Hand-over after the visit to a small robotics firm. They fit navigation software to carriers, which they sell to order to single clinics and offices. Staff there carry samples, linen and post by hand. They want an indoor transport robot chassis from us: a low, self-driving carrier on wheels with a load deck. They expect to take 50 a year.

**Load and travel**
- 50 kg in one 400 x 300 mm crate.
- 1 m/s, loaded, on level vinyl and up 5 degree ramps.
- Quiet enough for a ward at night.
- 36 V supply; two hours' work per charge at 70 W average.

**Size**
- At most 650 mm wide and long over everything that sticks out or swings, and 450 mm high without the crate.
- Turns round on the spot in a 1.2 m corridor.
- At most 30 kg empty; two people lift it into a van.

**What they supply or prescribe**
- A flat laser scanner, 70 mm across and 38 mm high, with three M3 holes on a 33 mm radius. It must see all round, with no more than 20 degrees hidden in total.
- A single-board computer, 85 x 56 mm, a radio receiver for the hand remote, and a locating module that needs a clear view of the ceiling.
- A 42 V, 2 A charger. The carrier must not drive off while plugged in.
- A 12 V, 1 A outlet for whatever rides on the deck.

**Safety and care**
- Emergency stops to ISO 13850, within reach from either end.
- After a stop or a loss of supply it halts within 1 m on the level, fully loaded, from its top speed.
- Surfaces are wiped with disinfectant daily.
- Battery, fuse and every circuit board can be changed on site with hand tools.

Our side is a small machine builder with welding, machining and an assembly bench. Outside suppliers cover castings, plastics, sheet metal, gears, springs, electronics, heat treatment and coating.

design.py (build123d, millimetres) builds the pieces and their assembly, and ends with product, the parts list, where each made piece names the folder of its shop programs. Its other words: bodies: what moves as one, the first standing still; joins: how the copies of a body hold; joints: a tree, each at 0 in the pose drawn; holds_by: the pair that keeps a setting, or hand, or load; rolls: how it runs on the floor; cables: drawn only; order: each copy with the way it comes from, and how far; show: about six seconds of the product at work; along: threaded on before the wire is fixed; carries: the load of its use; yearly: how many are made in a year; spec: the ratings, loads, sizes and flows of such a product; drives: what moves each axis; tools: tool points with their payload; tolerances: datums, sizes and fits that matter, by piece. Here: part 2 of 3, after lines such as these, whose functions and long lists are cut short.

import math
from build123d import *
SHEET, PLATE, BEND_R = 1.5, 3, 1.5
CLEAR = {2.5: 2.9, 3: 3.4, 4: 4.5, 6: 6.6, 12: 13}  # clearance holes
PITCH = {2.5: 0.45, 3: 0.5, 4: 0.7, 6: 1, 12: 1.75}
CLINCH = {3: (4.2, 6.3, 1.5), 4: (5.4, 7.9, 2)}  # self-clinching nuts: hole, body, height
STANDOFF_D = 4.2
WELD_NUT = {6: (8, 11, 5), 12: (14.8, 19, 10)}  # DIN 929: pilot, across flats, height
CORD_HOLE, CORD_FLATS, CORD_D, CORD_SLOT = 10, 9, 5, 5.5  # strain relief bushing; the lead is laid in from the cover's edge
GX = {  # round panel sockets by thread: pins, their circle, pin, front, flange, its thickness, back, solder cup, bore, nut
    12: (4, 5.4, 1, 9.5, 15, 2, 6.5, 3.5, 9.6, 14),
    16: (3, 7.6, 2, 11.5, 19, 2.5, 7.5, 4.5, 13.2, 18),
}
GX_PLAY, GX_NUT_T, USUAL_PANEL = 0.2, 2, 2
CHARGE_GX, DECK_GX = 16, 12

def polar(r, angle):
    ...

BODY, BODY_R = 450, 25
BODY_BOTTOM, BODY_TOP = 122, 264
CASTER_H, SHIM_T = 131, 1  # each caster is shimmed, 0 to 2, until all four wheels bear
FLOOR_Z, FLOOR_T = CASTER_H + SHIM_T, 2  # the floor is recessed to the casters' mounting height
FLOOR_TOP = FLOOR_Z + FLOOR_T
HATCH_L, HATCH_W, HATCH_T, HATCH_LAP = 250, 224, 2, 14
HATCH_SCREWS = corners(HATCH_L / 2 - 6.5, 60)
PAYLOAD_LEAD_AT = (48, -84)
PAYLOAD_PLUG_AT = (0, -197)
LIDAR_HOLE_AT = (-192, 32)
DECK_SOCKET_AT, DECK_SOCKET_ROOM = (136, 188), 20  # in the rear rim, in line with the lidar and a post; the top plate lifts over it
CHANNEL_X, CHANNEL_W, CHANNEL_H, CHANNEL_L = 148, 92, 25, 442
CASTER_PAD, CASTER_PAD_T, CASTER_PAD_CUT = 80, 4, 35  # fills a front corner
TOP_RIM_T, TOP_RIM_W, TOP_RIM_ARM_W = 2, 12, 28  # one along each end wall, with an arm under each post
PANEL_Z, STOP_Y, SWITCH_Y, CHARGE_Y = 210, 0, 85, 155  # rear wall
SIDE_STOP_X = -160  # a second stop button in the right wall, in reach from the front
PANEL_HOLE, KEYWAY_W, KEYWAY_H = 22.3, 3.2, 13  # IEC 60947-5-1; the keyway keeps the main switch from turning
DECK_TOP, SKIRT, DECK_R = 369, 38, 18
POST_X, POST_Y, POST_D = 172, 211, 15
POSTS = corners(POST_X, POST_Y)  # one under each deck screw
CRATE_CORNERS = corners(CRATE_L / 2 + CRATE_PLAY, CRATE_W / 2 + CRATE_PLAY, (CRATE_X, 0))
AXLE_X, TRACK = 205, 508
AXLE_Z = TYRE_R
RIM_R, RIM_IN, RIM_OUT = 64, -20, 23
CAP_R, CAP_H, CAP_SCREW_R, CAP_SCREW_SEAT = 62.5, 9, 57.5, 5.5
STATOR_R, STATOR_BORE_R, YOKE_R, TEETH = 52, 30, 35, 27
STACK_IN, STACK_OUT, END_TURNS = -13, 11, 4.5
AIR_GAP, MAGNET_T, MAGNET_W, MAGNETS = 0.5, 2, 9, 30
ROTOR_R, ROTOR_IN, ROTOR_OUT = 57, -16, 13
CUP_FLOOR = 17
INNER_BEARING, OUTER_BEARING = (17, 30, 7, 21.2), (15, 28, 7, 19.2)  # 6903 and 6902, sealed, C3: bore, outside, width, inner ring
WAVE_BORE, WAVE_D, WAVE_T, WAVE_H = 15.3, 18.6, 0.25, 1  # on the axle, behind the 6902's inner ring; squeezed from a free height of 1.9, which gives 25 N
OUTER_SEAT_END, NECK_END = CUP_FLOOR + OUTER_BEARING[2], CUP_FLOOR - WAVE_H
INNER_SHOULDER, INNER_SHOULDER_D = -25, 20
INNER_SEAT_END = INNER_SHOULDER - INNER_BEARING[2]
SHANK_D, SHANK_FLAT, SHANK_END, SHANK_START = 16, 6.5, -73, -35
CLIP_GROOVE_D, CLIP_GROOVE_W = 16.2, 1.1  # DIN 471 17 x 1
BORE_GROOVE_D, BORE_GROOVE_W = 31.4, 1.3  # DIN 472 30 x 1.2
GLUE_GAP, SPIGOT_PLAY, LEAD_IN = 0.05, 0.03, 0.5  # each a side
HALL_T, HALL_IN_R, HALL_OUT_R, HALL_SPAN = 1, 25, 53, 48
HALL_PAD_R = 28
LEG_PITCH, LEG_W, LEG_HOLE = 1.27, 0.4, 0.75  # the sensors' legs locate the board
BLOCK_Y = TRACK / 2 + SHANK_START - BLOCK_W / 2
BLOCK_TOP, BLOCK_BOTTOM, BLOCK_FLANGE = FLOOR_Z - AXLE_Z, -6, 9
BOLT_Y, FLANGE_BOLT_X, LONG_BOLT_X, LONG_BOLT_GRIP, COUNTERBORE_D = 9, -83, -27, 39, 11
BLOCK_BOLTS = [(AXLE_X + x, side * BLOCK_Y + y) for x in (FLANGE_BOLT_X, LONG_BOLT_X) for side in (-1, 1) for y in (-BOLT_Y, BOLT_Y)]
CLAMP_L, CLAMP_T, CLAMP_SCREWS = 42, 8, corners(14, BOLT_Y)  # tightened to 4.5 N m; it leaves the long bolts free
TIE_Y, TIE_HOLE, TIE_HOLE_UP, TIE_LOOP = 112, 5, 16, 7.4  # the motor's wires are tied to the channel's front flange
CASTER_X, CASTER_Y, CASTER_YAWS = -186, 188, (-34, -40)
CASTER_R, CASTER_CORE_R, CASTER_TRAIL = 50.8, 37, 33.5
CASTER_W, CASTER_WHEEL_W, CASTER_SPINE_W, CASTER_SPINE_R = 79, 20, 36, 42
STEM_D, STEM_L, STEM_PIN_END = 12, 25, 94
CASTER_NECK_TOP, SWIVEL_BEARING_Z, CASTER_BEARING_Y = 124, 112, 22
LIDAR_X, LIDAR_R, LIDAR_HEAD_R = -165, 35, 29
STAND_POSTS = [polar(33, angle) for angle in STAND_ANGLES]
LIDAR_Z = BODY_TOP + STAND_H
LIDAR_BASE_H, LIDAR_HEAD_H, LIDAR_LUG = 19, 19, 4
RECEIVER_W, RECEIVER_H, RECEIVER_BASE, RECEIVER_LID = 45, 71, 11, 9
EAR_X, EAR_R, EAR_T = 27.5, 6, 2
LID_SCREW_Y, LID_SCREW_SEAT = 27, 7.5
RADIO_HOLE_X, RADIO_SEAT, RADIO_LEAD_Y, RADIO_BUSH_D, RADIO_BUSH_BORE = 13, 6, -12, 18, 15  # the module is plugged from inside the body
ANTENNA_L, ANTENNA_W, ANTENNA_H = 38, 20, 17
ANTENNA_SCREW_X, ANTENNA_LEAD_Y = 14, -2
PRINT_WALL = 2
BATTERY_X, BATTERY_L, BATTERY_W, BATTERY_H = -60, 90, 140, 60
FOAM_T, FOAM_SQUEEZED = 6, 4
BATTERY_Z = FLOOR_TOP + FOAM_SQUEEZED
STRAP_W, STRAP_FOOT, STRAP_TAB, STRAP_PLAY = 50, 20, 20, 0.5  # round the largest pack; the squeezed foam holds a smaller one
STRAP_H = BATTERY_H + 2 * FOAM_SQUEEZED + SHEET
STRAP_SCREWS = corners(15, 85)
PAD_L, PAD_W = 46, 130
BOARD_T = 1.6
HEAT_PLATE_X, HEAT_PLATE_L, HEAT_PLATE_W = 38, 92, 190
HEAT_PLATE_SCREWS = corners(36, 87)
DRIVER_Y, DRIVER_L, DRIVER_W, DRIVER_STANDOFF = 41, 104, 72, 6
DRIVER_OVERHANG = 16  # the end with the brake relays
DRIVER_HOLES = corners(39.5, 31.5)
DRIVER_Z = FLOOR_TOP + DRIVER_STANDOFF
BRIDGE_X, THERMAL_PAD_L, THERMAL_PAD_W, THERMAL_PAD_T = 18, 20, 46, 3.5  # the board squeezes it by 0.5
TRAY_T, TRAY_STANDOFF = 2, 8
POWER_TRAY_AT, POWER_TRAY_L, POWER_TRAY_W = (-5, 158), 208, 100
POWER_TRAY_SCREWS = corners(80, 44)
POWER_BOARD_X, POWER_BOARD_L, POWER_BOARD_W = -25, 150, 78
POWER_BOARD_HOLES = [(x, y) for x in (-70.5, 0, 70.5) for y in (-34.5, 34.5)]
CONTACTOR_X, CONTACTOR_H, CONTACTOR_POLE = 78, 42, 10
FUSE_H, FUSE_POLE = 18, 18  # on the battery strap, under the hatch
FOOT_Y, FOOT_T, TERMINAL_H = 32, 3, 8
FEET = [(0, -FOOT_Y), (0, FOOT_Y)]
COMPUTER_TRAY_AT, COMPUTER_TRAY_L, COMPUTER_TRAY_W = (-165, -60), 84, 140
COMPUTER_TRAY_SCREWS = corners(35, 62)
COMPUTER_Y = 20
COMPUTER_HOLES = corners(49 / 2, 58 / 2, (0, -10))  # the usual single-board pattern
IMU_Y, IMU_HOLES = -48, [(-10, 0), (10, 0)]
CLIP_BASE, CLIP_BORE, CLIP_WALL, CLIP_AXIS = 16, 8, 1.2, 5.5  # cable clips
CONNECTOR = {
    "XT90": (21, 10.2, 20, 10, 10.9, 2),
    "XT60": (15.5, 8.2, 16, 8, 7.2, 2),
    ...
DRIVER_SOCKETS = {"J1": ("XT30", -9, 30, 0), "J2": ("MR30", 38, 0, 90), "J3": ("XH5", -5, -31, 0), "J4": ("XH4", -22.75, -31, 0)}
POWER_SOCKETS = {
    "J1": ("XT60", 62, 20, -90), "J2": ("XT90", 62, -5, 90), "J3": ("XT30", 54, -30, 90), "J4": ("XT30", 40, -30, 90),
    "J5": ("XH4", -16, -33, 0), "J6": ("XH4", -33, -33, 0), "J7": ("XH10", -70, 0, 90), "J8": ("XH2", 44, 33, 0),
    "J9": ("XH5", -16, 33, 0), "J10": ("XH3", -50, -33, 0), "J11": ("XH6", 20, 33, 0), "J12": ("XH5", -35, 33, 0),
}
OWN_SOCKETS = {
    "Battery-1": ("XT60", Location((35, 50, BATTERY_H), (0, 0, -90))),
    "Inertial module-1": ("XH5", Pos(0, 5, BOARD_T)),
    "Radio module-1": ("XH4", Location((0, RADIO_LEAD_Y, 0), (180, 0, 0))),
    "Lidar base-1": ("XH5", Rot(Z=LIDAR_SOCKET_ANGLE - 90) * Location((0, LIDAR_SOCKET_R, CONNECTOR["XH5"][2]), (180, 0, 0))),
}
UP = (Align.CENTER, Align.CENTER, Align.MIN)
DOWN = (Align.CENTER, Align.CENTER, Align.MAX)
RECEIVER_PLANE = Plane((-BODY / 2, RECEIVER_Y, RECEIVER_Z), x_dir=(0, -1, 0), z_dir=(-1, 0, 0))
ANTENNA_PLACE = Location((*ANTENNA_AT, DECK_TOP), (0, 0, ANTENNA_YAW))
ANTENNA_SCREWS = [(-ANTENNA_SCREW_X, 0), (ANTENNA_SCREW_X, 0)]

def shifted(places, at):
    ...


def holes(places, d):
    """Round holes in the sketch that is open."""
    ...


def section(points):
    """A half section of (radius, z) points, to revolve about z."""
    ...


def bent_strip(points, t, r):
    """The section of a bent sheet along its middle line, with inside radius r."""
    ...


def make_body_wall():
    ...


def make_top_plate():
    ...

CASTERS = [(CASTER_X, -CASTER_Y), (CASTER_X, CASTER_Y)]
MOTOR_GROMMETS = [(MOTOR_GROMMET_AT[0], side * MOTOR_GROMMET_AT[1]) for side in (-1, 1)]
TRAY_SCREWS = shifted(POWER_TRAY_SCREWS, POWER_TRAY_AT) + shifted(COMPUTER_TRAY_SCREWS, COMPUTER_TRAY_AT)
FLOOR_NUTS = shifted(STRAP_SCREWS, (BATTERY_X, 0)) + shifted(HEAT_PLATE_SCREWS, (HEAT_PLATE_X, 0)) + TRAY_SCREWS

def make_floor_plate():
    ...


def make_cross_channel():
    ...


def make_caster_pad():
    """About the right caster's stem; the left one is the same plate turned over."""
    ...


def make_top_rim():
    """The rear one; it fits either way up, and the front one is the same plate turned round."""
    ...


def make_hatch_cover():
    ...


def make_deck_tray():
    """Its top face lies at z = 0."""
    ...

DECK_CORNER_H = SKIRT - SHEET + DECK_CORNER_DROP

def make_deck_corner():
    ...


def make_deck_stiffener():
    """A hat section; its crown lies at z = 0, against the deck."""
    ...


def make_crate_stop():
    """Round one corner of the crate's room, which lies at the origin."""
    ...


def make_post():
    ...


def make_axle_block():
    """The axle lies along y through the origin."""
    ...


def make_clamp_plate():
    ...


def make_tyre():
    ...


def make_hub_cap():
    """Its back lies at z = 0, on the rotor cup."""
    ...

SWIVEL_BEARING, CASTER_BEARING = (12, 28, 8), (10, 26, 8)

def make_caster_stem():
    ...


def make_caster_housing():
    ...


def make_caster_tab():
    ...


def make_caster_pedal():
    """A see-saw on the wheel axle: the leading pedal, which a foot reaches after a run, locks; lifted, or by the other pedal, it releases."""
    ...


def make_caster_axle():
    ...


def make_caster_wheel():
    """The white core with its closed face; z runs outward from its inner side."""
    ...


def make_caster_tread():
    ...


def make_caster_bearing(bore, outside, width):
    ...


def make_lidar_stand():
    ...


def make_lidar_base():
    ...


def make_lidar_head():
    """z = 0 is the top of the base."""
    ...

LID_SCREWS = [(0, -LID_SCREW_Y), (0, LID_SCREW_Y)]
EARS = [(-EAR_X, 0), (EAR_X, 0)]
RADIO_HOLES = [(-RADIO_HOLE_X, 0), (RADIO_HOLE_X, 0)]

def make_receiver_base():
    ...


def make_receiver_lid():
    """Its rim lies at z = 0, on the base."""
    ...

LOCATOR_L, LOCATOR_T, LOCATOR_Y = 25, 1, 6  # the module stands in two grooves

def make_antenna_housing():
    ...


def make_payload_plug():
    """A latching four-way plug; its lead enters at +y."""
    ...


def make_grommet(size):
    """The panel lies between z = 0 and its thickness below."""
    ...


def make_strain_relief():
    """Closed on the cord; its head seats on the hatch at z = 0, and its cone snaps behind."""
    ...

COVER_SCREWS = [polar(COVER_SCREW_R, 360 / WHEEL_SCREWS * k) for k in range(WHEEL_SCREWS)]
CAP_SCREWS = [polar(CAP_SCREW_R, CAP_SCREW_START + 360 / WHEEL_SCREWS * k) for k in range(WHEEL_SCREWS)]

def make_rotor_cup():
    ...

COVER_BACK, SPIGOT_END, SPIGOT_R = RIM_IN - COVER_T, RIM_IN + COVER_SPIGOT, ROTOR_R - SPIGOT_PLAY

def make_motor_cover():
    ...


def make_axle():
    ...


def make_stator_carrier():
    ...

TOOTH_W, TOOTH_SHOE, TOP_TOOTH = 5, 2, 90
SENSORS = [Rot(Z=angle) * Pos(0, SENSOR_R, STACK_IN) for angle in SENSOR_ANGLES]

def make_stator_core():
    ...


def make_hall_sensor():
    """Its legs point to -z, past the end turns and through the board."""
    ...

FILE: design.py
def make_stator_winding():
    """A coil on each tooth, laced together at the inboard end."""
    inner, outer = YOKE_R + 1, STATOR_R - TOOTH_SHOE - 1
    with BuildPart() as coil:
        with BuildSketch(Plane.XY.offset(STACK_IN - END_TURNS)):
            Polygon((inner, -3.9), (outer, -5.2), (outer, 5.2), (inner, 3.9), align=None)
        extrude(amount=STACK_OUT - STACK_IN + 2 * END_TURNS)
        fillet([e for e in coil.edges() if abs(e.tangent_at().X) > 0.9], 2.5)
        with Locations((STATOR_R / 2, 0, STACK_IN)):
            Box(STATOR_R, TOOTH_W, STACK_OUT - STACK_IN, align=UP, mode=Mode.SUBTRACT)
    with BuildPart() as winding:
        with BuildSketch(Plane.XY.offset(STACK_IN - END_TURNS + 0.3)):
            Circle(inner + 0.5)
            Circle(YOKE_R - 1.5, mode=Mode.SUBTRACT)
        extrude(amount=END_TURNS - 0.6)
        with PolarLocations(0, TEETH, TOP_TOOTH):
            add(coil.part)
    return winding.part


def make_magnet_rotor():
    """Thirty N35H magnets on a steel flux ring."""
    face = STATOR_R + AIR_GAP
    with BuildPart() as rotor:
        with BuildSketch(Plane.XY.offset(ROTOR_IN)):
            Circle(ROTOR_R - GLUE_GAP)
            Circle(face + MAGNET_T, mode=Mode.SUBTRACT)
            with PolarLocations(face, MAGNETS):
                Rectangle(MAGNET_T + 0.2, MAGNET_W, align=(Align.MIN, Align.CENTER))
        extrude(amount=ROTOR_OUT - ROTOR_IN)
    return rotor.part


def make_bearing_inner_ring(bore, outside, width, ring):
    with BuildPart() as inner:
        Cylinder(ring / 2, width, align=UP)
        Hole(bore / 2)
        with Locations(Pos(Z=width / 2)):
            Torus(ring / 2 + 0.15 * width, 0.25 * width + 0.03, mode=Mode.SUBTRACT)  # raceway
    return inner.part


def make_bearing_outer_ring(bore, outside, width, ring):
    """With balls and seals."""
    with BuildPart() as outer:
        Cylinder(outside / 2, width, align=UP)
        Hole(ring / 2 + 0.1)
        with Locations(Pos(Z=0), Pos(Z=width)):
            Cylinder(outside / 2 - 2, 0.6, mode=Mode.SUBTRACT)
        with Locations(Pos(Z=width / 2)):
            Torus(ring / 2 + 0.15 * width, 0.25 * width)  # the row of balls
    return outer.part


def make_wave_washer():
    wave = (WAVE_H - WAVE_T) / 2
    rims = [Edge.make_spline([(*polar(d / 2, a), wave + wave * math.cos(math.radians(3 * a))) for a in range(0, 360, 10)], periodic=True) for d in (WAVE_BORE, WAVE_D)]
    with BuildPart() as washer:
        extrude(Face.make_surface_from_curves(*rims), amount=WAVE_T, dir=(0, 0, 1))
    return washer.part


def make_shaft_circlip():
    inner = CLIP_GROOVE_D / 2
    lugs = [(-3.35, -9.6), (3.35, -9.6)]
    with BuildPart() as clip:
        with BuildSketch():
            with Locations((0, 0.45)):
                Circle(inner + 1.85)
            with Locations(*lugs):
                RectangleRounded(3.4, 4.2, 1)
            Circle(inner, mode=Mode.SUBTRACT)
            Rectangle(3.3, 2 * inner, align=(Align.CENTER, Align.MAX), mode=Mode.SUBTRACT)
            holes(lugs, 1.7)
        extrude(amount=1)
    return clip.part


def make_bore_circlip():
    outer = BORE_GROOVE_D / 2
    lugs = [(-4.75, -12), (4.75, -12)]
    with BuildPart() as clip:
        with BuildSketch():
            Circle(outer)
            with Locations((0, -0.6)):
                Circle(outer - 2.4, mode=Mode.SUBTRACT)
            with Locations(*lugs):
                RectangleRounded(4, 3.8, 1)
            Rectangle(5.5, 2 * outer, align=(Align.CENTER, Align.MAX), mode=Mode.SUBTRACT)
            holes(lugs, 2)
        extrude(amount=1.2)
    return clip.part


# Circuit boards, bare

HALL_CORNERS = [polar(r, 90 + side * HALL_SPAN / 2) for r in (HALL_IN_R, HALL_OUT_R) for side in (-1, 1)]


def make_hall_board():
    with BuildPart() as board:
        with BuildSketch():
            with BuildLine():
                ThreePointArc(HALL_CORNERS[0], (0, HALL_IN_R), HALL_CORNERS[1])
                ThreePointArc(HALL_CORNERS[2], (0, HALL_OUT_R), HALL_CORNERS[3])
                Line(HALL_CORNERS[0], HALL_CORNERS[2])
                Line(HALL_CORNERS[1], HALL_CORNERS[3])
            make_face()
            holes([(sensor * Pos(k * LEG_PITCH, 0, -STACK_IN)).position for sensor in SENSORS for k in (-1, 0, 1)], LEG_HOLE)
        extrude(amount=HALL_T)
    return board.part


def flat_plate(length, width, corner, thick, *cuts, middle=(0, 0)):
    """A plate with round corners; each cut is (places, diameter)."""
    with BuildPart() as plate:
        with BuildSketch():
            with Locations(middle):
                RectangleRounded(length, width, corner)
            for places, d in cuts:
                holes(places, d)
        extrude(amount=thick)
    return plate.part


BOARD_CORNER, BOARD_HOLE = 2, 3.2
PIN_HOLE = {"XT90": 5.5, "XT60": 4.5, "XT30": 1.8, "MR30": 1.8}


def pin_holes(sockets):
    """The holes for the power connectors' thick pins, as (places, diameter)."""
    return [(shifted([polar((k - (CONNECTOR[kind][5] - 1) / 2) * CONNECTOR[kind][4], angle) for k in range(CONNECTOR[kind][5])], (x, y)), PIN_HOLE[kind])
            for kind, x, y, angle in sockets.values() if kind in PIN_HOLE]


def make_driver_board():
    return flat_plate(DRIVER_L, DRIVER_W, BOARD_CORNER, BOARD_T, (DRIVER_HOLES, BOARD_HOLE), *pin_holes(DRIVER_SOCKETS), middle=(DRIVER_OVERHANG / 2, 0))


def make_power_board():
    return flat_plate(POWER_BOARD_L, POWER_BOARD_W, BOARD_CORNER, BOARD_T, (POWER_BOARD_HOLES, BOARD_HOLE), *pin_holes(POWER_SOCKETS))


# Trays and battery

DRIVER_POSTS = [at for side in (-1, 1) for at in shifted(DRIVER_HOLES, (0, side * DRIVER_Y))]
POWER_POSTS = shifted(POWER_BOARD_HOLES, (POWER_BOARD_X, 0))
POWER_STUDS = shifted(FEET, (CONTACTOR_X, 0))
COMPUTER_POSTS = shifted(COMPUTER_HOLES, (0, COMPUTER_Y)) + shifted(IMU_HOLES, (0, IMU_Y))


def make_heat_plate():
    return flat_plate(HEAT_PLATE_L, HEAT_PLATE_W, 4, PLATE, (HEAT_PLATE_SCREWS, CLEAR[4]), (DRIVER_POSTS, STANDOFF_D))


def make_power_tray():
    return flat_plate(POWER_TRAY_L, POWER_TRAY_W, 4, TRAY_T, (POWER_TRAY_SCREWS, CLEAR[4]), (POWER_POSTS, STANDOFF_D), (POWER_STUDS, 4))


def make_computer_tray():
    return flat_plate(COMPUTER_TRAY_L, COMPUTER_TRAY_W, 4, TRAY_T, (COMPUTER_TRAY_SCREWS, CLEAR[4]), (COMPUTER_POSTS, STANDOFF_D))


def make_battery_pad():
    return flat_plate(PAD_L, PAD_W, 4, FOAM_T)


def make_thermal_pad():
    return flat_plate(THERMAL_PAD_L, THERMAL_PAD_W, 1, THERMAL_PAD_T)


STRAP_LEG_Y, STRAP_TAB_X = BATTERY_W / 2 + STRAP_PLAY + SHEET / 2, BATTERY_L / 2 + STRAP_PLAY + SHEET / 2
STRAP_LEGS = [(-STRAP_LEG_Y - STRAP_FOOT, SHEET / 2), (-STRAP_LEG_Y, SHEET / 2), (-STRAP_LEG_Y, STRAP_H - SHEET / 2),
              (STRAP_LEG_Y, STRAP_H - SHEET / 2), (STRAP_LEG_Y, SHEET / 2), (STRAP_LEG_Y + STRAP_FOOT, SHEET / 2)]
STRAP_TABS = [(-STRAP_TAB_X, STRAP_H - STRAP_TAB), (-STRAP_TAB_X, STRAP_H - SHEET / 2), (STRAP_TAB_X, STRAP_H - SHEET / 2), (STRAP_TAB_X, STRAP_H - STRAP_TAB)]


def make_battery_strap():
    """A cross: two legs with feet, and two tabs that keep the pack from sliding out."""
    with BuildPart() as strap:
        extrude(Plane.YZ * bent_strip(STRAP_LEGS, SHEET, BEND_R), STRAP_W / 2, both=True)
        extrude(Plane.XZ * bent_strip(STRAP_TABS, SHEET, BEND_R), STRAP_W / 2, both=True)
        with Locations(*STRAP_SCREWS):
            Hole(CLEAR[4] / 2)
        with Locations(*FEET):  # for the fuse holder's self-clinching studs M4
            Hole(2)
    return strap.part


def make_battery():
    with BuildPart() as battery:
        Box(BATTERY_L, BATTERY_W, BATTERY_H, align=UP)
        fillet(battery.edges(), 5)
    return battery.part


# Bought electrics

PLUG_GRIP = 0.02  # how much larger a plug is than its socket


def keyed_outline(kind, inset):
    """Two cut corners let the plug in one way only."""
    with BuildSketch() as outline:
        length, width = (size - 2 * inset for size in CONNECTOR[kind][:2])
        Rectangle(length, width)
        chamfer(outline.vertices().group_by(Axis.X)[0], width / 4)
    return outline.sketch


def socket_room(kind):
    with BuildPart() as room:
        extrude(Pos(Z=2) * keyed_outline(kind, 0.8), CONNECTOR[kind][2])
    return room.part


def make_socket(kind):
    with BuildPart() as socket:
        extrude(keyed_outline(kind, 0), CONNECTOR[kind][2])
        add(socket_room(kind), mode=Mode.SUBTRACT)
    return socket.part


def own_socket(unit):
    kind, place = OWN_SOCKETS[unit]
    return place * make_socket(kind)


def make_plug(kind):
    """Drawn about its socket's origin."""
    high, grip = CONNECTOR[kind][2:4]
    with BuildPart() as plug:
        extrude(Pos(Z=2.3) * keyed_outline(kind, 0.8 - PLUG_GRIP / 2), high - 2.3)
        extrude(Pos(Z=high) * keyed_outline(kind, 0), grip)
    return plug.part


def footed_case(length, width, high):
    with BuildPart() as case:
        add(flat_plate(20, 2 * FOOT_Y + 14, 5, FOOT_T, (FEET, CLEAR[4])))
        with BuildSketch():
            RectangleRounded(length, width, 3)
        extrude(amount=high)
    return case.part


COIL_TABS = [(-6, 18), (6, 18)]


def make_contactor():
    with BuildPart() as contactor:
        add(footed_case(32, 46, CONTACTOR_H))
        with Locations(Pos(Z=CONTACTOR_H)):
            Box(26, 2, TERMINAL_H + 2, align=UP)  # barrier between the poles
            with Locations(*COIL_TABS):
                Box(4, 3, TERMINAL_H, align=UP)
            with GridLocations(0, 2 * CONTACTOR_POLE, 1, 2):
                add(make_terminal(), mode=Mode.SUBTRACT)
    return contactor.part


def make_fuse_holder():
    with BuildPart() as holder:
        add(footed_case(22, 50, FUSE_H))
        with Locations(Pos(Z=FUSE_H)):
            Box(5.2, 19.2, 6, align=DOWN, mode=Mode.SUBTRACT)
            with GridLocations(0, 2 * FUSE_POLE - 13, 1, 2):  # barriers between the fuse and the studs
                Box(16, 1.5, TERMINAL_H + 2, align=UP)
            with GridLocations(0, 2 * FUSE_POLE, 1, 2):
                add(make_terminal(), mode=Mode.SUBTRACT)
    return holder.part


def make_fuse():
    with BuildPart() as fuse:
        Box(5.2 + PLUG_GRIP, 19.2, 13, align=UP)
        chamfer(fuse.edges().group_by(Axis.Z)[-1], 0.6)
    return fuse.part


def make_terminal():
    """A stud with its nut and crimped lug; its head is moulded into the case."""
    with BuildPart() as terminal:
        with BuildSketch():
            RegularPolygon(4, 6, major_radius=False)
        extrude(amount=TERMINAL_H / 2)
        Cylinder(3, TERMINAL_H, align=UP)
        revolve(section([(0, 0), (2.5, 0), (2.5, -3), (4, -3), (4, -5), (0, -5)]), Axis.Z)
    return terminal.part


HEADER_AT, HEADER_H, HEADER_PLUG_H = (-24.5, -10), 2.5, 14
USB_AT, USB_PLUG_L = (-1, 44.5, BOARD_T + 4), 25


def make_computer():
    with BuildPart() as computer:
        add(flat_plate(56, 85, 3, BOARD_T, (COMPUTER_HOLES, 2.7)))
        with Locations((*HEADER_AT, BOARD_T)):
            Box(5, 50.8, HEADER_H, align=UP)
            Box(3.2, 49, HEADER_H + 6, align=UP)
    return computer.part


def make_computer_ports():
    """The metal cans of the two USB stacks and the network socket, and the processor's heat sink."""
    with BuildPart() as ports:
        for x, wide, deep in ((-19, 14, 17), (USB_AT[0], 14, 17), (18, 16, 21)):
            with Locations((x, USB_AT[1], BOARD_T)):
                Box(wide, deep, 15, align=(Align.CENTER, Align.MAX, Align.MIN))
        with Locations(*[(x, USB_AT[1], USB_AT[2] + z) for x in (-19, USB_AT[0]) for z in (0, 7)]):
            Box(12, 20, 4.5, mode=Mode.SUBTRACT)
        with Locations((-4, -13, BOARD_T)):
            Box(18, 18, 3, align=UP)
            with GridLocations(3.4, 0, 6, 1):
                Box(1, 18, 10, align=UP)
    return ports.part


def make_header_plug():
    with BuildPart() as plug:
        Box(5.4, 51, HEADER_PLUG_H, align=UP)
        Box(3.2 - PLUG_GRIP, 49, 6.3, align=UP, mode=Mode.SUBTRACT)
    return plug.part


def make_usb_plug():
    """It points toward -y."""
    with BuildPart() as plug:
        Box(15, USB_PLUG_L, 7, align=(Align.CENTER, Align.MIN, Align.CENTER))
        fillet(plug.edges().filter_by(Axis.Y), 2)
        Box(12, 9.5, 4.5 + PLUG_GRIP, align=(Align.CENTER, Align.MAX, Align.CENTER))
    return plug.part


def make_inertial_module():
    with BuildPart() as module:
        add(flat_plate(26, 17, 1.5, BOARD_T, (IMU_HOLES, 2.7)))
        with Locations((0, -3, BOARD_T)):
            Box(4, 4, 1, align=UP)
        add(own_socket("Inertial module-1"))
    return module.part


def make_radio_module():
    with BuildPart() as module:
        add(flat_plate(34, 40, 1.5, BOARD_T, (RADIO_HOLES, 2.4)))
        with Locations((0, 4, BOARD_T)):
            Box(16, 22, 3, align=UP)
        add(own_socket("Radio module-1"))
    return module.part


LOCATOR_SOCKET_Z = 8


def make_locating_module():
    with BuildPart() as module:
        with Locations((0, LOCATOR_Y, 0.1)):
            Box(LOCATOR_L, LOCATOR_T, ANTENNA_H - PRINT_WALL - 0.2, align=UP)
        with Locations((0, LOCATOR_Y, LOCATOR_SOCKET_Z)):
            Box(10, LOCATOR_Y - ANTENNA_LEAD_Y + 2.5, 5, align=(Align.CENTER, Align.MAX, Align.MIN))
    return module.part


# Controls in the walls, with z pointing out from the outer face

BUSH_D, RING_D, RING_H = 22, 29, 6
STOP_COLLAR, STOP_RISE, STOP_TRAVEL, STOP_BUSH_L, STOP_DEEP = 11, 39, 5, 13, 47
STOP_BLOCK_W, STOP_BLOCK_L, STOP_WIRE_DEEP = 10, 38, 39
SWITCH_DEEP, SWITCH_BUSH_L, SWITCH_POLE = 30, 9, 9


def make_stop_body():
    with BuildPart() as body:
        Cylinder(14.75, STOP_COLLAR, align=UP)
        fillet(body.edges().group_by(Axis.Z)[-1], 1.2)
        Cylinder(BUSH_D / 2, STOP_BUSH_L, align=DOWN)
        with Locations(Pos(Z=STOP_COLLAR)):
            Cylinder(9.15, 2 * STOP_TRAVEL + 2, mode=Mode.SUBTRACT)
    return body.part


def make_stop_head():
    with BuildPart() as head:
        with Locations(Pos(Z=STOP_RISE)):
            Cylinder(20, 19, align=DOWN)
        fillet(head.edges().group_by(Axis.Z)[-1], 9)
        fillet(head.edges().group_by(Axis.Z)[0], 1.5)
        with Locations(Pos(Z=STOP_COLLAR - 0.8)):
            Cylinder(9, STOP_RISE - STOP_COLLAR - 2, align=UP)
    return head.part


def make_ring_nut():
    with BuildPart() as nut:
        with Locations(Pos(Z=-USUAL_PANEL)):
            Cylinder(RING_D / 2, RING_H, align=DOWN)
        with PolarLocations(RING_D / 2, 12):
            Hole(1.45)
        Hole(BUSH_D / 2)
    return nut.part


def make_stop_contacts():
    with BuildPart() as contacts:
        with BuildSketch(Plane.XY.offset(-STOP_BUSH_L)):
            RectangleRounded(29.5, 29.5, 2)
        extrude(amount=-6)
        with Locations(Pos(Z=-STOP_DEEP)):
            with GridLocations(STOP_BLOCK_W, 0, 2, 1):
                Box(STOP_BLOCK_W - 0.3, STOP_BLOCK_L, STOP_DEEP - STOP_BUSH_L - 6, align=UP)
        with Locations(Pos(Z=-STOP_WIRE_DEEP)):
            with GridLocations(STOP_BLOCK_W, STOP_BLOCK_L, 2, 2):
                Box(4.5, 12, 4.5, mode=Mode.SUBTRACT)
        with Locations(Pos(Z=-STOP_DEEP)):  # the terminal screws lie sunk
            with GridLocations(STOP_BLOCK_W, STOP_BLOCK_L - 10, 2, 2):
                Cylinder(3.25, 2, mode=Mode.SUBTRACT)
    return contacts.part


def make_switch_body():
    with BuildPart() as body:
        with BuildSketch(Plane.XY.offset(-SHEET)):
            RectangleRounded(36, 36, 5)
        extrude(amount=SHEET - SWITCH_DEEP)
        with Locations(Pos(Z=-SHEET)):
            Cylinder(BUSH_D / 2, SHEET + SWITCH_BUSH_L, align=UP)
            Box(KEYWAY_W - 0.4, KEYWAY_H - 0.3, SHEET - 0.1, align=(Align.CENTER, Align.MIN, Align.MIN))
        Cylinder(4.05, SWITCH_BUSH_L, align=UP, mode=Mode.SUBTRACT)
        Cylinder(7.1, 3.2, align=UP, mode=Mode.SUBTRACT)
        with Locations(*[Location((side * SWITCH_POLE, 0, -SWITCH_DEEP), (180, 0, 0)) for side in (-1, 1)]):
            add(make_terminal(), mode=Mode.SUBTRACT)
    return body.part


def make_switch_knob():
    with BuildPart() as knob:
        with Locations(Pos(Z=SWITCH_BUSH_L + 0.1)):
            Cylinder(10.5, 4, align=UP)
            Box(7, 19, 20, align=UP)
        fillet(knob.edges().group_by(Axis.Z)[-1], 2.5)
        with Locations(Pos(Z=0.1)):
            Cylinder(4, SWITCH_BUSH_L, align=UP)
            Cylinder(7, 3, align=UP)
    return knob.part


# Round connectors, with z = 0 at the panel's inner face, and what holds the cables

GX_PLUG_Z, GX_PLUG_L, GX_RING = 1, 34, (3.5, 10.1, 12.1)  # where its ring, the ring's thread and its back lie


def gx_pins(size):
    """The pins' places, and the z at which their solder cups end."""
    count, circle, *_, back, cup, _, _ = GX[size]
    return [polar(circle / 2, 90 + 360 / count * (k + 0.5)) for k in range(count)], -back - cup


def make_gx_shell(size):
    *_, front, flange, thick, back, _, bore, _ = GX[size]
    with BuildPart() as shell:
        with Locations(Pos(Z=-back)):
            Cylinder(size / 2, back + front, align=UP)
        chamfer(shell.edges().group_by(Axis.Z)[-1], 0.4)
        Cylinder(flange / 2, thick, align=DOWN)
        Hole(bore / 2)
        with Locations((0, bore / 2)):  # the slot for the plug's key
            Box(2.2, 1.2, front, align=UP, mode=Mode.SUBTRACT)
    return shell.part


def make_gx_insert(size):
    _, _, pin, _, _, _, back, _, bore, _ = GX[size]
    with BuildPart() as insert:
        with BuildSketch(Plane.XY.offset(-back)):
            Circle(bore / 2)
            holes(gx_pins(size)[0], pin)
        extrude(amount=back + GX_PLUG_Z)
    return insert.part


def make_gx_pins(size):
    _, _, pin, front, _, _, _, cup, _, _ = GX[size]
    places, cups = gx_pins(size)
    with BuildPart() as pins:
        with Locations(*[(*at, cups) for at in places]):
            Cylinder(pin / 2, front - 2 - cups, align=UP)
            Cylinder(0.32 * pin, cup - 0.5, align=UP, mode=Mode.SUBTRACT)
        chamfer(pins.faces().group_by(Axis.Z)[-1].edges(), 0.2 * pin)
    return pins.part


def make_gx_nut(size):
    return hexagon_nut(size + 0.08, GX[size][-1], GX_NUT_T, USUAL_PANEL)


def make_deck_plug():
    sleeve, back = 9.3 / 2, GX_RING[2] + 0.1
    with BuildPart() as plug:
        revolve(section([(4, 0), (sleeve, 0), (sleeve, back), (6.5, back), (6.5, GX_PLUG_L - 11), (4.5, GX_PLUG_L - 8), (4.5, GX_PLUG_L),
                         (CORD_D / 2, GX_PLUG_L), (CORD_D / 2, back), (4, GX_RING[1])]), Axis.Z)
        with Locations((0, sleeve)):  # key
            Box(1.8, 0.6, GX_RING[1] - 2, align=UP)
        with BuildSketch(Plane.XY.offset(GX_PLUG_L - 6)):  # cable clamp
            Rectangle(13, 5)
            holes([(0, 0)], CORD_D)
        extrude(amount=5)
    return plug.part


def make_deck_plug_ring():
    start, threaded, end = GX_RING
    with BuildPart() as ring:
        with BuildSketch(Plane.XY.offset(start)):
            Circle(7.5)
            with PolarLocations(7.5, 30):
                Rectangle(0.7, 0.8, mode=Mode.SUBTRACT)
            holes([(0, 0)], 9.5)
        extrude(amount=end - start)
        Cylinder(DECK_GX / 2, threaded, align=UP, mode=Mode.SUBTRACT)
    return ring.part


def make_cable_clip():
    """Its adhesive back lies at z = 0, and the cable runs along y."""
    with BuildPart() as clip:
        add(flat_plate(CLIP_BASE, CLIP_BASE, 2, CLIP_WALL))
        with BuildSketch(Plane.XZ):
            with Locations((0, CLIP_AXIS)):
                Circle(CLIP_BORE / 2 + CLIP_WALL)
                Circle(CLIP_BORE / 2, mode=Mode.SUBTRACT)
                Rectangle(CLIP_BORE, 1, align=Align.MIN, mode=Mode.SUBTRACT)
        extrude(amount=CLIP_BASE / 4, both=True)
    return clip.part


def make_cable_tie():
    """Round the motor's wires, which run along y through the origin, and the top of the channel's flange."""
    def loop(more):
        with BuildSketch(Plane.XZ) as shape:
            Circle(TIE_LOOP / 2 + more)
            Rectangle(TIE_LOOP / 2 + PLATE + more, TIE_LOOP + 2 * more, align=(Align.MAX, Align.CENTER))
        return shape.sketch

    with BuildPart() as tie:
        extrude(loop(1), 1.8, both=True)
        with Locations((-TIE_LOOP / 2, 0, TIE_LOOP / 2)):
            Box(5, 6, 4.5, align=UP)
        extrude(loop(0), 3, both=True, mode=Mode.SUBTRACT)
    return tie.part


# Standard fasteners

def shank(d, length):
    with BuildPart() as rod:
        Cylinder(d / 2, length, align=DOWN)
        chamfer(rod.edges().group_by(Axis.Z)[0], d / 10)
    return rod.part


def hexagon_socket(top, key, deep):
    with BuildSketch(Plane.XY.offset(top)) as socket:
        RegularPolygon(key / 2, 6, major_radius=False)
    extrude(socket.sketch, -deep, mode=Mode.SUBTRACT)


def make_cap_screw(d, length):
    head, key = {3: (5.5, 2.5), 6: (10, 5)}[d]
    with BuildPart() as screw:
        Cylinder(head / 2, d, align=UP)
        chamfer(screw.edges().group_by(Axis.Z)[-1], d / 10)
        add(shank(d, length))
        hexagon_socket(d, key, 0.55 * d)
    return screw.part


def make_button_screw(d, length):
    head, high, key = {4: (7.6, 2.2, 2.5), 6: (10.5, 3.3, 4)}[d]
    with BuildPart() as screw:
        with BuildSketch(Plane.XZ):
            with BuildLine():
                Polyline((0.6 * key, high), (0, high), (0, 0), (head / 2, 0), (head / 2, 0.15 * high))
                RadiusArc((0.6 * key, high), (head / 2, 0.15 * high), 0.55 * head)
            make_face()
        revolve(axis=Axis.Z)
        add(shank(d, length))
        hexagon_socket(high, key, 0.6 * high)
    return screw.part


def make_countersunk_screw(length):
    with BuildPart() as screw:
        Cone(1.5, 3.36, 1.86, align=DOWN)
        add(shank(3, length))
        hexagon_socket(0, 2, 1.1)
    return screw.part


def make_pan_screw(d, length):
    """With a cross recess; 2.2 and 2.9 are thread-forming."""
    head, high = {2.2: (4.2, 1.8), 2.5: (5, 2.1), 2.9: (5.5, 2.4), 3: (5.6, 2.4)}[d]
    with BuildPart() as screw:
        Cylinder(head / 2, high, align=UP)
        fillet(screw.edges().group_by(Axis.Z)[-1], 0.55 * high)
        if d in PITCH:
            add(shank(d, length))
        else:
            revolve(section([(0, 0), (d / 2, 0), (d / 2, 0.8 * d - length), (0.1 * d, -length), (0, -length)]), Axis.Z)
        with Locations(Pos(Z=high)):
            with PolarLocations(0, 2, angular_range=180):
                Box(0.9 * d, 0.2 * d, 0.6 * high, align=DOWN, mode=Mode.SUBTRACT)
    return screw.part


def hexagon_nut(d, flats, high, z=0):
    with BuildPart() as nut:
        with BuildSketch(Plane.XY.offset(z)):
            RegularPolygon(flats / 2, 6, major_radius=False)
            Circle(d / 2, mode=Mode.SUBTRACT)
        extrude(amount=high)
    return nut.part


def make_shim(bore, outside, thick):
    with BuildPart() as shim:
        Cylinder(outside / 2, thick, align=UP)
        Hole(bore / 2)
    return shim.part


def make_lock_nut():
    with BuildPart() as nut:
        add(hexagon_nut(4, 7, 3.2))
        Cylinder(3.3, 5, align=UP)
        Hole(2)
    return nut.part


def make_weld_nut(d):
    pilot, flats, high = WELD_NUT[d]
    with BuildPart() as nut:
        add(hexagon_nut(d, flats, high))
        Cylinder(pilot / 2 - 0.05, 0.5, align=DOWN)
        Hole(d / 2)
    return nut.part


def make_clinch_nut(d):
    hole, body, high = CLINCH[d]
    with BuildPart() as nut:
        Cylinder(body / 2, high, align=UP)
        Cylinder(hole / 2, 0.9, align=DOWN)
        Hole(d / 2)
    return nut.part


def make_standoff(d, length):
    with BuildPart() as standoff:
        Cylinder(STANDOFF_D / 2, length, align=UP)
        Hole(d / 2)
    return standoff.part


def make_stud(d, length):
    with BuildPart() as stud:
        Cylinder(d / 2, length, align=UP)
        chamfer(stud.edges().group_by(Axis.Z)[-1], d / 10)
    return stud.part


# Places

FLIP = Rot(X=180)
WHEELS = [Plane((AXLE_X, side * TRACK / 2, AXLE_Z), x_dir=(-side, 0, 0), z_dir=(0, side, 0)).location for side in (-1, 1)]
BLOCKS = [Pos(AXLE_X, side * BLOCK_Y, AXLE_Z) for side in (-1, 1)]
SWIVELS = [Location((*at, 0), (0, 0, yaw)) for at, yaw in zip(CASTERS, CASTER_YAWS)]
CASTER_HUBS = [swivel * Location((CASTER_TRAIL, 0, CASTER_R), (-90 * side, 0, 0)) for swivel in SWIVELS for side in (-1, 1)]
RECEIVER = RECEIVER_PLANE.location
STOP, SWITCH, CHARGE = (Plane((BODY / 2, y, PANEL_Z), x_dir=(0, 1, 0), z_dir=(1, 0, 0)).location for y in (STOP_Y, SWITCH_Y, CHARGE_Y))
STOPS = [STOP, Plane((SIDE_STOP_X, BODY / 2, PANEL_Z), x_dir=(-1, 0, 0), z_dir=(0, 1, 0)).location]
TOP_RIM_Z = BODY_TOP - SHEET - TOP_RIM_T
CHARGE_SOCKET, DECK_SOCKET = CHARGE * Pos(Z=-SHEET), Pos(*DECK_SOCKET_AT, TOP_RIM_Z)
DECK_PLUG = DECK_SOCKET * Pos(Z=GX_PLUG_Z)
TIES = [Pos(CHANNEL_X - CHANNEL_W / 2 + PLATE + TIE_LOOP / 2, side * TIE_Y, FLOOR_TOP + CHANNEL_H - TIE_LOOP / 2) for side in (-1, 1)]
DECK_LEAD_Z, STOP_LEAD_Z, CLIP_X = 230, 248, 70
WALL_CLIPS = [Plane((SHEET - BODY / 2, 100, DECK_LEAD_Z), x_dir=(0, 0, 1), z_dir=(1, 0, 0)).location] + [
    Plane((x, BODY / 2 - SHEET, z), x_dir=(0, 0, 1), z_dir=(0, -1, 0)).location for x, z in ((-CLIP_X, DECK_LEAD_Z), (CLIP_X, DECK_LEAD_Z), (CLIP_X, STOP_LEAD_Z), (CLIP_X, PANEL_Z))]
DECK_CLIPS = [Pos(DECK_SOCKET_AT[0], y, DECK_TOP - SHEET) * FLIP for y in (150, 70)]
HEAT_PLATE = Pos(HEAT_PLATE_X, 0, FLOOR_TOP)
DRIVERS = [Pos(HEAT_PLATE_X, side * DRIVER_Y, DRIVER_Z) for side in (-1, 1)]
POWER_TRAY, COMPUTER_TRAY = Pos(*POWER_TRAY_AT, FLOOR_TOP), Pos(*COMPUTER_TRAY_AT, FLOOR_TOP)
POWER_BOARD = POWER_TRAY * Pos(POWER_BOARD_X, 0, TRAY_STANDOFF)
CONTACTOR, FUSE = POWER_TRAY * Pos(CONTACTOR_X, 0, TRAY_T), Pos(BATTERY_X, 0, FLOOR_TOP + STRAP_H)
COMPUTER, IMU = COMPUTER_TRAY * Pos(0, COMPUTER_Y, TRAY_STANDOFF), COMPUTER_TRAY * Pos(0, IMU_Y, TRAY_STANDOFF)
BATTERY, RADIO, LIDAR_BASE = Pos(BATTERY_X, 0, BATTERY_Z), RECEIVER * Pos(Z=RADIO_SEAT), Pos(LIDAR_X, 0, LIDAR_Z)
CONTACTOR_TERMINALS = [CONTACTOR * Pos(0, side * CONTACTOR_POLE, CONTACTOR_H) for side in (-1, 1)]
FUSE_TERMINALS = [FUSE * Pos(0, side * FUSE_POLE, FUSE_H) for side in (-1, 1)]
SWITCH_TERMINALS = [SWITCH * Pos(side * SWITCH_POLE, 0, -SWITCH_DEEP) * FLIP for side in (-1, 1)]

# Every connector: (what carries it, its name there) -> (kind, place)
BOARDS = {"Driver board-1": (DRIVERS[0], DRIVER_SOCKETS), "Driver board-2": (DRIVERS[1], DRIVER_SOCKETS), "Power board-1": (POWER_BOARD, POWER_SOCKETS)}
BOARD_PORTS = {(owner, name): (kind, board * Location((x, y, BOARD_T), (0, 0, angle))) for owner, (board, sockets) in BOARDS.items() for name, (kind, x, y, angle) in sockets.items()}
PORTS = {**BOARD_PORTS, **{(owner, "own"): (kind, unit * place) for (owner, (kind, place)), unit in zip(OWN_SOCKETS.items(), (BATTERY, IMU, RADIO, LIDAR_BASE))}}


def sockets(kind):
    return copies(make_socket(kind), [place for its, place in BOARD_PORTS.values() if its == kind])


def plugs(kind):
    return copies(make_plug(kind), [place for its, place in PORTS.values() if its == kind])


def copies(piece, places):
    return [place * piece for place in places]


def at(places, z, on=Pos(), turn=Pos()):
    return [on * Pos(x, y, z) * turn for x, y in places]


def on_wheels(z, places=((0, 0),), turn=Pos()):
    return [place for wheel in WHEELS for place in at(places, z, wheel, turn)]


if __name__ == "__main__":
    button_m4, pan_m3, cap_m6, tapping = make_button_screw(4, 8), make_pan_screw(3, 6), make_cap_screw(6, 20), make_pan_screw(2.9, 9.5)
    clinch_m3, clinch_m4, terminal = make_clinch_nut(3), make_clinch_nut(4), make_terminal()
    under_top, under_deck, caster_wheel_y = BODY_TOP - SHEET, DECK_TOP - SHEET, CASTER_W / 2 - CASTER_WHEEL_W
    lidar_posts = shifted(STAND_POSTS, (LIDAR_X, 0))
    assembly = Compound(children=[
        Pos(Z=FLOOR_Z) * make_floor_plate(),  # Floor plate-1
        Pos(Z=BODY_BOTTOM) * make_body_wall(),  # Body wall-1
        Pos(Z=under_top) * make_top_plate(),  # Top plate-1
        Pos(CHANNEL_X, 0, FLOOR_TOP) * make_cross_channel(),  # Cross channel-1
        *copies(make_caster_pad(), [Pos(*CASTERS[0], FLOOR_TOP + CASTER_PAD_T) * FLIP, Pos(*CASTERS[1], FLOOR_TOP)]),  # Caster pad
        *copies(make_top_rim(), [Location((0, 0, TOP_RIM_Z), (0, 0, angle)) for angle in (180, 0)]),  # Top rim
        *copies(make_weld_nut(STEM_D), at(CASTERS, FLOOR_TOP + CASTER_PAD_T)),  # Weld nut M12

        *copies(make_weld_nut(6), at(BLOCK_BOLTS, FLOOR_TOP + PLATE)),  # Weld nut M6
        *copies(clinch_m4, at(FLOOR_NUTS, FLOOR_Z, turn=FLIP) + at(HATCH_SCREWS, under_top, turn=FLIP)),  # Clinch nut M4
        *copies(clinch_m3, at(lidar_posts, under_top, turn=FLIP) + at(EARS, -SHEET, RECEIVER, FLIP)),  # Clinch nut M3
        *copies(make_stud(6, 16), at(POSTS, TOP_RIM_Z)),  # Post stud, thread lock
        Pos(Z=BODY_TOP) * make_hatch_cover(),  # Hatch cover-1
        *copies(button_m4, at(HATCH_SCREWS, BODY_TOP + HATCH_T)),  # Hatch screw

        *copies(make_post(), at(POSTS, BODY_TOP)),  # Post
        Pos(Z=DECK_TOP) * make_deck_tray(),  # Deck tray-1
        *copies(make_deck_corner(), [Rot(Z=a) * Pos(BODY / 2 - DECK_R, BODY / 2 - DECK_R, under_deck - DECK_CORNER_H) for a in range(0, 360, 90)]),  # Deck corner
        *copies(make_deck_stiffener(), at([(-POST_X, 0), (0, 0), (POST_X, 0)], under_deck)),  # Deck stiffener
        *copies(make_crate_stop(), [Location((x, y, DECK_TOP), (0, 0, angle)) for (x, y), angle in zip(CRATE_CORNERS, (180, 90, -90, 0))]),  # Crate stop
        *copies(make_button_screw(6, 12), at(POSTS, DECK_TOP)),  # Deck screw, thread lock

        *copies(make_axle_block(), BLOCKS),  # Axle block
        *copies(cap_m6, at(BLOCK_BOLTS[:4], FLOOR_Z - BLOCK_FLANGE, turn=FLIP)),  # Flange bolt, thread lock
        *copies(make_cap_screw(6, 50), at(BLOCK_BOLTS[4:], FLOOR_Z - LONG_BOLT_GRIP, turn=FLIP)),  # Block bolt, thread lock
        *copies(make_clamp_plate(), [block * Pos(Z=-SHANK_FLAT - CLAMP_T) for block in BLOCKS]),  # Clamp plate
        *copies(cap_m6, [place for block in BLOCKS for place in at(CLAMP_SCREWS, -SHANK_FLAT - CLAMP_T, block, FLIP)]),  # Clamp screw, thread lock

        *copies(make_axle(), WHEELS),  # Axle
        *copies(make_stator_carrier(), WHEELS),  # Stator carrier
        *copies(make_stator_core(), WHEELS),  # Stator core
        *copies(make_stator_winding(), WHEELS),  # Stator winding
        *copies(make_hall_sensor(), [wheel * sensor for wheel in WHEELS for sensor in SENSORS]),  # Hall sensor
        *copies(make_hall_board(), on_wheels(STACK_IN - END_TURNS, turn=Rot(Y=180))),  # Hall sensor board
        *copies(make_magnet_rotor(), WHEELS),  # Magnet rotor
        *copies(make_rotor_cup(), WHEELS),  # Rotor cup
        *copies(make_motor_cover(), WHEELS),  # Motor cover
        *copies(make_bearing_inner_ring(*INNER_BEARING), on_wheels(INNER_SEAT_END)),  # Cover bearing inner ring
        *copies(make_bearing_outer_ring(*INNER_BEARING), on_wheels(INNER_SEAT_END)),  # Cover bearing outer ring
        *copies(make_bearing_inner_ring(*OUTER_BEARING), on_wheels(CUP_FLOOR)),  # Cup bearing inner ring
        *copies(make_bearing_outer_ring(*OUTER_BEARING), on_wheels(CUP_FLOOR)),  # Cup bearing outer ring
        *copies(make_wave_washer(), on_wheels(NECK_END)),  # Wave washer
        *copies(make_shaft_circlip(), on_wheels(INNER_SEAT_END - 1)),  # Shaft circlip
        *copies(make_bore_circlip(), on_wheels(INNER_SHOULDER)),  # Bore circlip
        *copies(make_countersunk_screw(10), on_wheels(COVER_BACK, COVER_SCREWS, FLIP)),  # Cover screw, thread lock
        *copies(make_tyre(), WHEELS),  # Tyre
        *copies(make_hub_cap(), on_wheels(RIM_OUT)),  # Hub cap
        *copies(make_cap_screw(3, 10), on_wheels(RIM_OUT + CAP_SCREW_SEAT, CAP_SCREWS)),  # Hub cap screw, thread lock

        *copies(make_caster_stem(), SWIVELS),  # Caster stem
        *copies(make_shim(CLEAR[STEM_D], 2 * STEM_D, SHIM_T), at(CASTERS, CASTER_H)),  # Caster shim
        *copies(make_caster_bearing(*SWIVEL_BEARING), [swivel * Pos(Z=SWIVEL_BEARING_Z) for swivel in SWIVELS]),  # Caster swivel bearing
        *copies(make_caster_housing(), SWIVELS),  # Caster housing
        *copies(make_caster_tab(), SWIVELS),  # Caster tab
        *copies(make_caster_pedal(), SWIVELS),  # Caster pedal
        *copies(make_caster_axle(), CASTER_HUBS[::2]),  # Caster axle
        *copies(make_caster_bearing(*CASTER_BEARING), [hub * Pos(Z=CASTER_BEARING_Y) for hub in CASTER_HUBS]),  # Caster wheel bearing
        *copies(make_caster_wheel(), [hub * Pos(Z=caster_wheel_y) for hub in CASTER_HUBS]),  # Caster wheel
        *copies(make_caster_tread(), [hub * Pos(Z=caster_wheel_y) for hub in CASTER_HUBS]),  # Caster tread

        Pos(LIDAR_X, 0, BODY_TOP) * make_lidar_stand(),  # Lidar stand-1
        LIDAR_BASE * make_lidar_base(),  # Lidar base-1
        LIDAR_BASE * Pos(Z=LIDAR_BASE_H) * make_lidar_head(),  # Lidar head-1
        *copies(make_pan_screw(3, 35), at(lidar_posts, LIDAR_Z + LIDAR_LUG)),  # Stand screw
        RECEIVER * make_receiver_base(),  # Receiver base-1
        RECEIVER * Pos(Z=RECEIVER_BASE) * make_receiver_lid(),  # Receiver lid-1
        RADIO * make_radio_module(),  # Radio module-1
        *copies(make_pan_screw(2.2, 6.5), at(RADIO_HOLES, RADIO_SEAT + BOARD_T, RECEIVER)),  # Module screw
        *copies(tapping, at(LID_SCREWS, LID_SCREW_SEAT, RECEIVER, FLIP) + at(ANTENNA_SCREWS, -SHEET, ANTENNA_PLACE, FLIP)),  # Housing screw
        *copies(pan_m3, at(EARS, EAR_T, RECEIVER)),  # Ear screw
        ANTENNA_PLACE * make_antenna_housing(),  # Antenna housing-1
        ANTENNA_PLACE * make_locating_module(),  # Locating module-1
        Pos(*PAYLOAD_PLUG_AT, BODY_TOP) * make_payload_plug(),  # Payload plug-1

        HEAT_PLATE * make_heat_plate(),  # Heat plate-1
        *copies(make_standoff(3, DRIVER_STANDOFF), at(DRIVER_POSTS, 0, HEAT_PLATE)),  # Driver standoff
        *copies(make_thermal_pad(), [driver * Pos(BRIDGE_X, 0, PLATE - DRIVER_STANDOFF) for driver in DRIVERS]),  # Thermal pad
        *copies(make_driver_board(), DRIVERS),  # Driver board
        POWER_TRAY * make_power_tray(),  # Power tray-1
        *copies(make_standoff(3, TRAY_STANDOFF), at(POWER_POSTS, 0, POWER_TRAY)),  # Power standoff
        POWER_BOARD * make_power_board(),  # Power board-1
        *copies(pan_m3, at(DRIVER_POSTS, DRIVER_STANDOFF + BOARD_T, HEAT_PLATE) + at(POWER_BOARD_HOLES, BOARD_T, POWER_BOARD)),  # Board screw
        *copies(make_stud(4, 12), at(POWER_STUDS, 0, POWER_TRAY) + at(FEET, -SHEET, FUSE)),  # Tray stud
        *copies(make_lock_nut(), at(FEET, FOOT_T, CONTACTOR) + at(FEET, FOOT_T, FUSE)),  # Lock nut
        CONTACTOR * make_contactor(),  # Contactor-1
        *copies(terminal, CONTACTOR_TERMINALS),  # Contactor terminal
        FUSE * make_fuse_holder(),  # Fuse holder-1
        *copies(terminal, FUSE_TERMINALS),  # Fuse holder terminal
        FUSE * Pos(Z=FUSE_H - 6) * make_fuse(),  # Fuse-1
        COMPUTER_TRAY * make_computer_tray(),  # Computer tray-1
        *copies(make_standoff(2.5, TRAY_STANDOFF), at(COMPUTER_POSTS, 0, COMPUTER_TRAY)),  # Computer standoff
        COMPUTER * make_computer(),  # Computer-1
        COMPUTER * make_computer_ports(),  # Computer ports-1
        COMPUTER * Pos(*HEADER_AT, BOARD_T + HEADER_H) * make_header_plug(),  # Header plug-1
        COMPUTER * Pos(*USB_AT) * make_usb_plug(),  # USB plug-1
        IMU * make_inertial_module(),  # Inertial module-1
        *copies(make_pan_screw(2.5, 6), at(COMPUTER_POSTS, TRAY_STANDOFF + BOARD_T, COMPUTER_TRAY)),  # Computer screw
        BATTERY * make_battery(),  # Battery-1
        PORTS["Battery-1", "own"][1] * make_socket("XT60"),  # Battery load socket-1
        *copies(make_battery_pad(), [Pos(BATTERY_X, 0, FLOOR_TOP + z) for z in (0, STRAP_H - SHEET - FOAM_T)]),  # Battery pad
        Pos(BATTERY_X, 0, FLOOR_TOP) * make_battery_strap(),  # Battery strap-1
        *copies(button_m4, at(FLOOR_NUTS[:4], FLOOR_TOP + SHEET) + at(FLOOR_NUTS[4:8], FLOOR_TOP + PLATE) + at(TRAY_SCREWS, FLOOR_TOP + TRAY_T)),  # Floor screw

        *copies(make_stop_body(), STOPS),  # Emergency stop body
        *copies(make_stop_head(), STOPS),  # Emergency stop head
        *copies(make_ring_nut(), [stop * Pos(Z=USUAL_PANEL - SHEET) for stop in STOPS]),  # Emergency stop nut
        *copies(make_stop_contacts(), STOPS),  # Emergency stop contacts
        SWITCH * make_switch_body(),  # Main switch-1
        SWITCH * Pos(Z=USUAL_PANEL + RING_H) * make_ring_nut(),  # Main switch nut-1
        SWITCH * make_switch_knob(),  # Main switch knob-1
        *copies(terminal, SWITCH_TERMINALS),  # Main switch terminal
        CHARGE_SOCKET * make_gx_shell(CHARGE_GX),  # Charging socket-1
        CHARGE_SOCKET * make_gx_insert(CHARGE_GX),  # Charging socket insert-1
        CHARGE_SOCKET * make_gx_pins(CHARGE_GX),  # Charging socket pins-1
        CHARGE_SOCKET * Pos(Z=SHEET - USUAL_PANEL) * make_gx_nut(CHARGE_GX),  # Charging socket nut-1
        DECK_SOCKET * make_gx_shell(DECK_GX),  # Deck socket-1
        DECK_SOCKET * make_gx_insert(DECK_GX),  # Deck socket insert-1
        DECK_SOCKET * make_gx_pins(DECK_GX),  # Deck socket pins-1
        DECK_SOCKET * Pos(Z=TOP_RIM_T - USUAL_PANEL) * make_gx_nut(DECK_GX),  # Deck socket nut-1
        DECK_PLUG * make_deck_plug(),  # Deck plug-1
        DECK_PLUG * make_deck_plug_ring(),  # Deck plug ring-1

        *sockets("XT90"),  # XT90 socket
        *sockets("XT60"),  # XT60 socket
        *sockets("XT30"),  # XT30 socket
        *sockets("MR30"),  # MR30 socket
        *sockets("XH2"),  # XH2 socket
        *sockets("XH3"),  # XH3 socket
        *sockets("XH4"),  # XH4 socket
        *sockets("XH5"),  # XH5 socket
        *sockets("XH6"),  # XH6 socket
        *sockets("XH10"),  # XH10 socket
        *plugs("XT90"),  # XT90 plug
        *plugs("XT60"),  # XT60 plug
        *plugs("XT30"),  # XT30 plug
        *plugs("MR30"),  # MR30 plug
        *plugs("XH2"),  # XH2 plug
        *plugs("XH3"),  # XH3 plug
        *plugs("XH4"),  # XH4 plug
        *plugs("XH5"),  # XH5 plug
        *plugs("XH6"),  # XH6 plug
        *plugs("XH10"),  # XH10 plug
        *copies(make_grommet("floor"), at(MOTOR_GROMMETS, FLOOR_TOP)),  # Floor grommet
        ANTENNA_PLACE * Pos(0, ANTENNA_LEAD_Y) * make_grommet("small"),  # Deck grommet-1
        Pos(*LIDAR_HOLE_AT, BODY_TOP) * make_grommet("lidar"),  # Top grommet-1
        Pos(*PAYLOAD_LEAD_AT, BODY_TOP + HATCH_T) * make_strain_relief(),  # Strain relief-1
        *copies(make_cable_tie(), TIES),  # Cable tie
        *copies(make_cable_clip(), WALL_CLIPS + DECK_CLIPS),  # Cable clip
    ])


# Harness

POWER_D, FEED_D, PHASE_D, CHARGE_D, WIRE_D = 4.4, 3.2, 2.2, 1.8, 1.6  # 4, 2.5, 1.5, 0.33 and 0.25 mm2
SIGNAL_D, LIDAR_LEAD_D, DECK_LEAD_D = 3, 3.5, 4.5  # a multicore cable ends in the middle of its plug


def point(place, x=0, y=0, z=0):
    return (place * Pos(x, y, z)).position


def listed(vector):
    return [round(v, 2) for v in vector]


def cable(d, colour, *corners):
    """A cable along straight runs, with bends of a little over three diameters' radius."""
    corners = [Vector(c) for c in corners]
    ways = [(b - a).normalized() for a, b in zip(corners, corners[1:])]
    through = [(corners[0], ways[0])]
    for corner, before, after in zip(corners[1:], ways, ways[1:]):
        lead = 3.3 * d * math.tan(math.radians(before.get_angle(after)) / 2)
        through += [(corner - before * lead, before), (corner + after * lead, after)]
    through.append((corners[-1], ways[-1]))
    return {"d": d, "finish": f"{colour} plastic", "through": [["frame", listed(p), listed(way)] for p, way in through]}


def pole(owner, name, number=None):
    """Where a wire enters a plug; the middle of it for a multicore cable."""
    kind, place = PORTS[owner, name]
    high, grip, pitch, poles = CONNECTOR[kind][2:]
    return point(place, 0 if number is None else (number - (poles - 1) / 2) * pitch, 0, high + grip)


def over(p, z):
    return Vector(p.X, p.Y, z)


def arch(d, colour, start, end, z, *by):
    """Up from one terminal, level at z past some places, and down to the other."""
    return cable(d, colour, start, over(start, z), *[(x, y, z) for x, y in by], over(end, z), end)


def beside(start, *line):
    """The corners of a wire that keeps its place in a bundle, from start to the end of the bundle's middle line."""
    line, places = [Vector(corner) for corner in line], [start]
    ways = [(b - a).normalized() for a, b in zip(line, line[1:])]
    for corner, before, after in zip(line[1:], ways, ways[1:] + ways[-1:]):
        places.append(places[-1] + before * ((corner - places[-1]).dot(before + after) / before.dot(before + after)))
    return places


def motor_wires(k):
    """Three phases from the windings and the Hall cable, through the axle and the floor and past the tie to the driver."""
    wheel, side, driver, tie = WHEELS[k], 2 * k - 1, f"Driver board-{k + 1}", TIES[k].position
    lacing, grommet = STACK_IN - END_TURNS / 2, Vector(MOTOR_GROMMETS[k])
    bundle = [wheel.position, point(wheel, z=SHANK_END - 14), over(grommet, 105), over(grommet, tie.Z), tie + (0, 18 * side, 0), tie - (0, 18 * side, 0), tie + (0, -36 * side, 22)]

    def wire(d, colour, inside, z, end):
        *motor, in_bore = (point(wheel, *p) for p in inside)
        way = beside(in_bore, *bundle)
        return cable(d, colour, *motor, *way, over(end, z), end)

    wires = [wire(SIGNAL_D, "black", [(0, HALL_PAD_R, STACK_IN - END_TURNS), (0, 19, -9), (0, 2.2, -9.5)], 200, pole(driver, "J3"))]
    phases = (("yellow", 135, (-2.7, 13, -8), (-2.4, -0.3, -8)), ("green", 115, (-1, 13, -5.8), (0, -2.4, -6.3)), ("blue", 45, (2.7, 13, -8), (2.4, -0.3, -8)))
    for number, (colour, angle, over_slot, in_bore) in enumerate(phases):
        inside = [(*polar(YOKE_R - 1.5, angle), lacing), (*polar(27, angle), lacing), over_slot, in_bore]
        wires.append(wire(PHASE_D, colour, inside, 180 + 4 * side * (1 - number), pole(driver, "J2", number)))
    return wires


def stop_wires(button, socket, *by):
    """Two wires to each of a stop button's contacts, one from above and one from below."""
    wires, low = [], PANEL_Z - 34
    for number, pin in enumerate((0, 1, 3, 4)):
        start, z = pole("Power board-1", socket, pin), STOP_LEAD_Z + 1.7 * (1.5 - number)
        upper, x = number % 2 == 0, (number // 2 - 0.5) * STOP_BLOCK_W
        end, drop = point(button, x, (1 if upper else -1) * (STOP_BLOCK_L / 2 - 6), -STOP_WIRE_DEEP), point(button, x, 0, -STOP_DEEP - 18)
        last = [over(end, z)] if upper else [over(drop, z), over(drop, low), over(end, low)]
        wires.append(cable(WIRE_D, "yellow", start, over(start, z), *[(*place, z) for place in by], *last, end))
    return wires
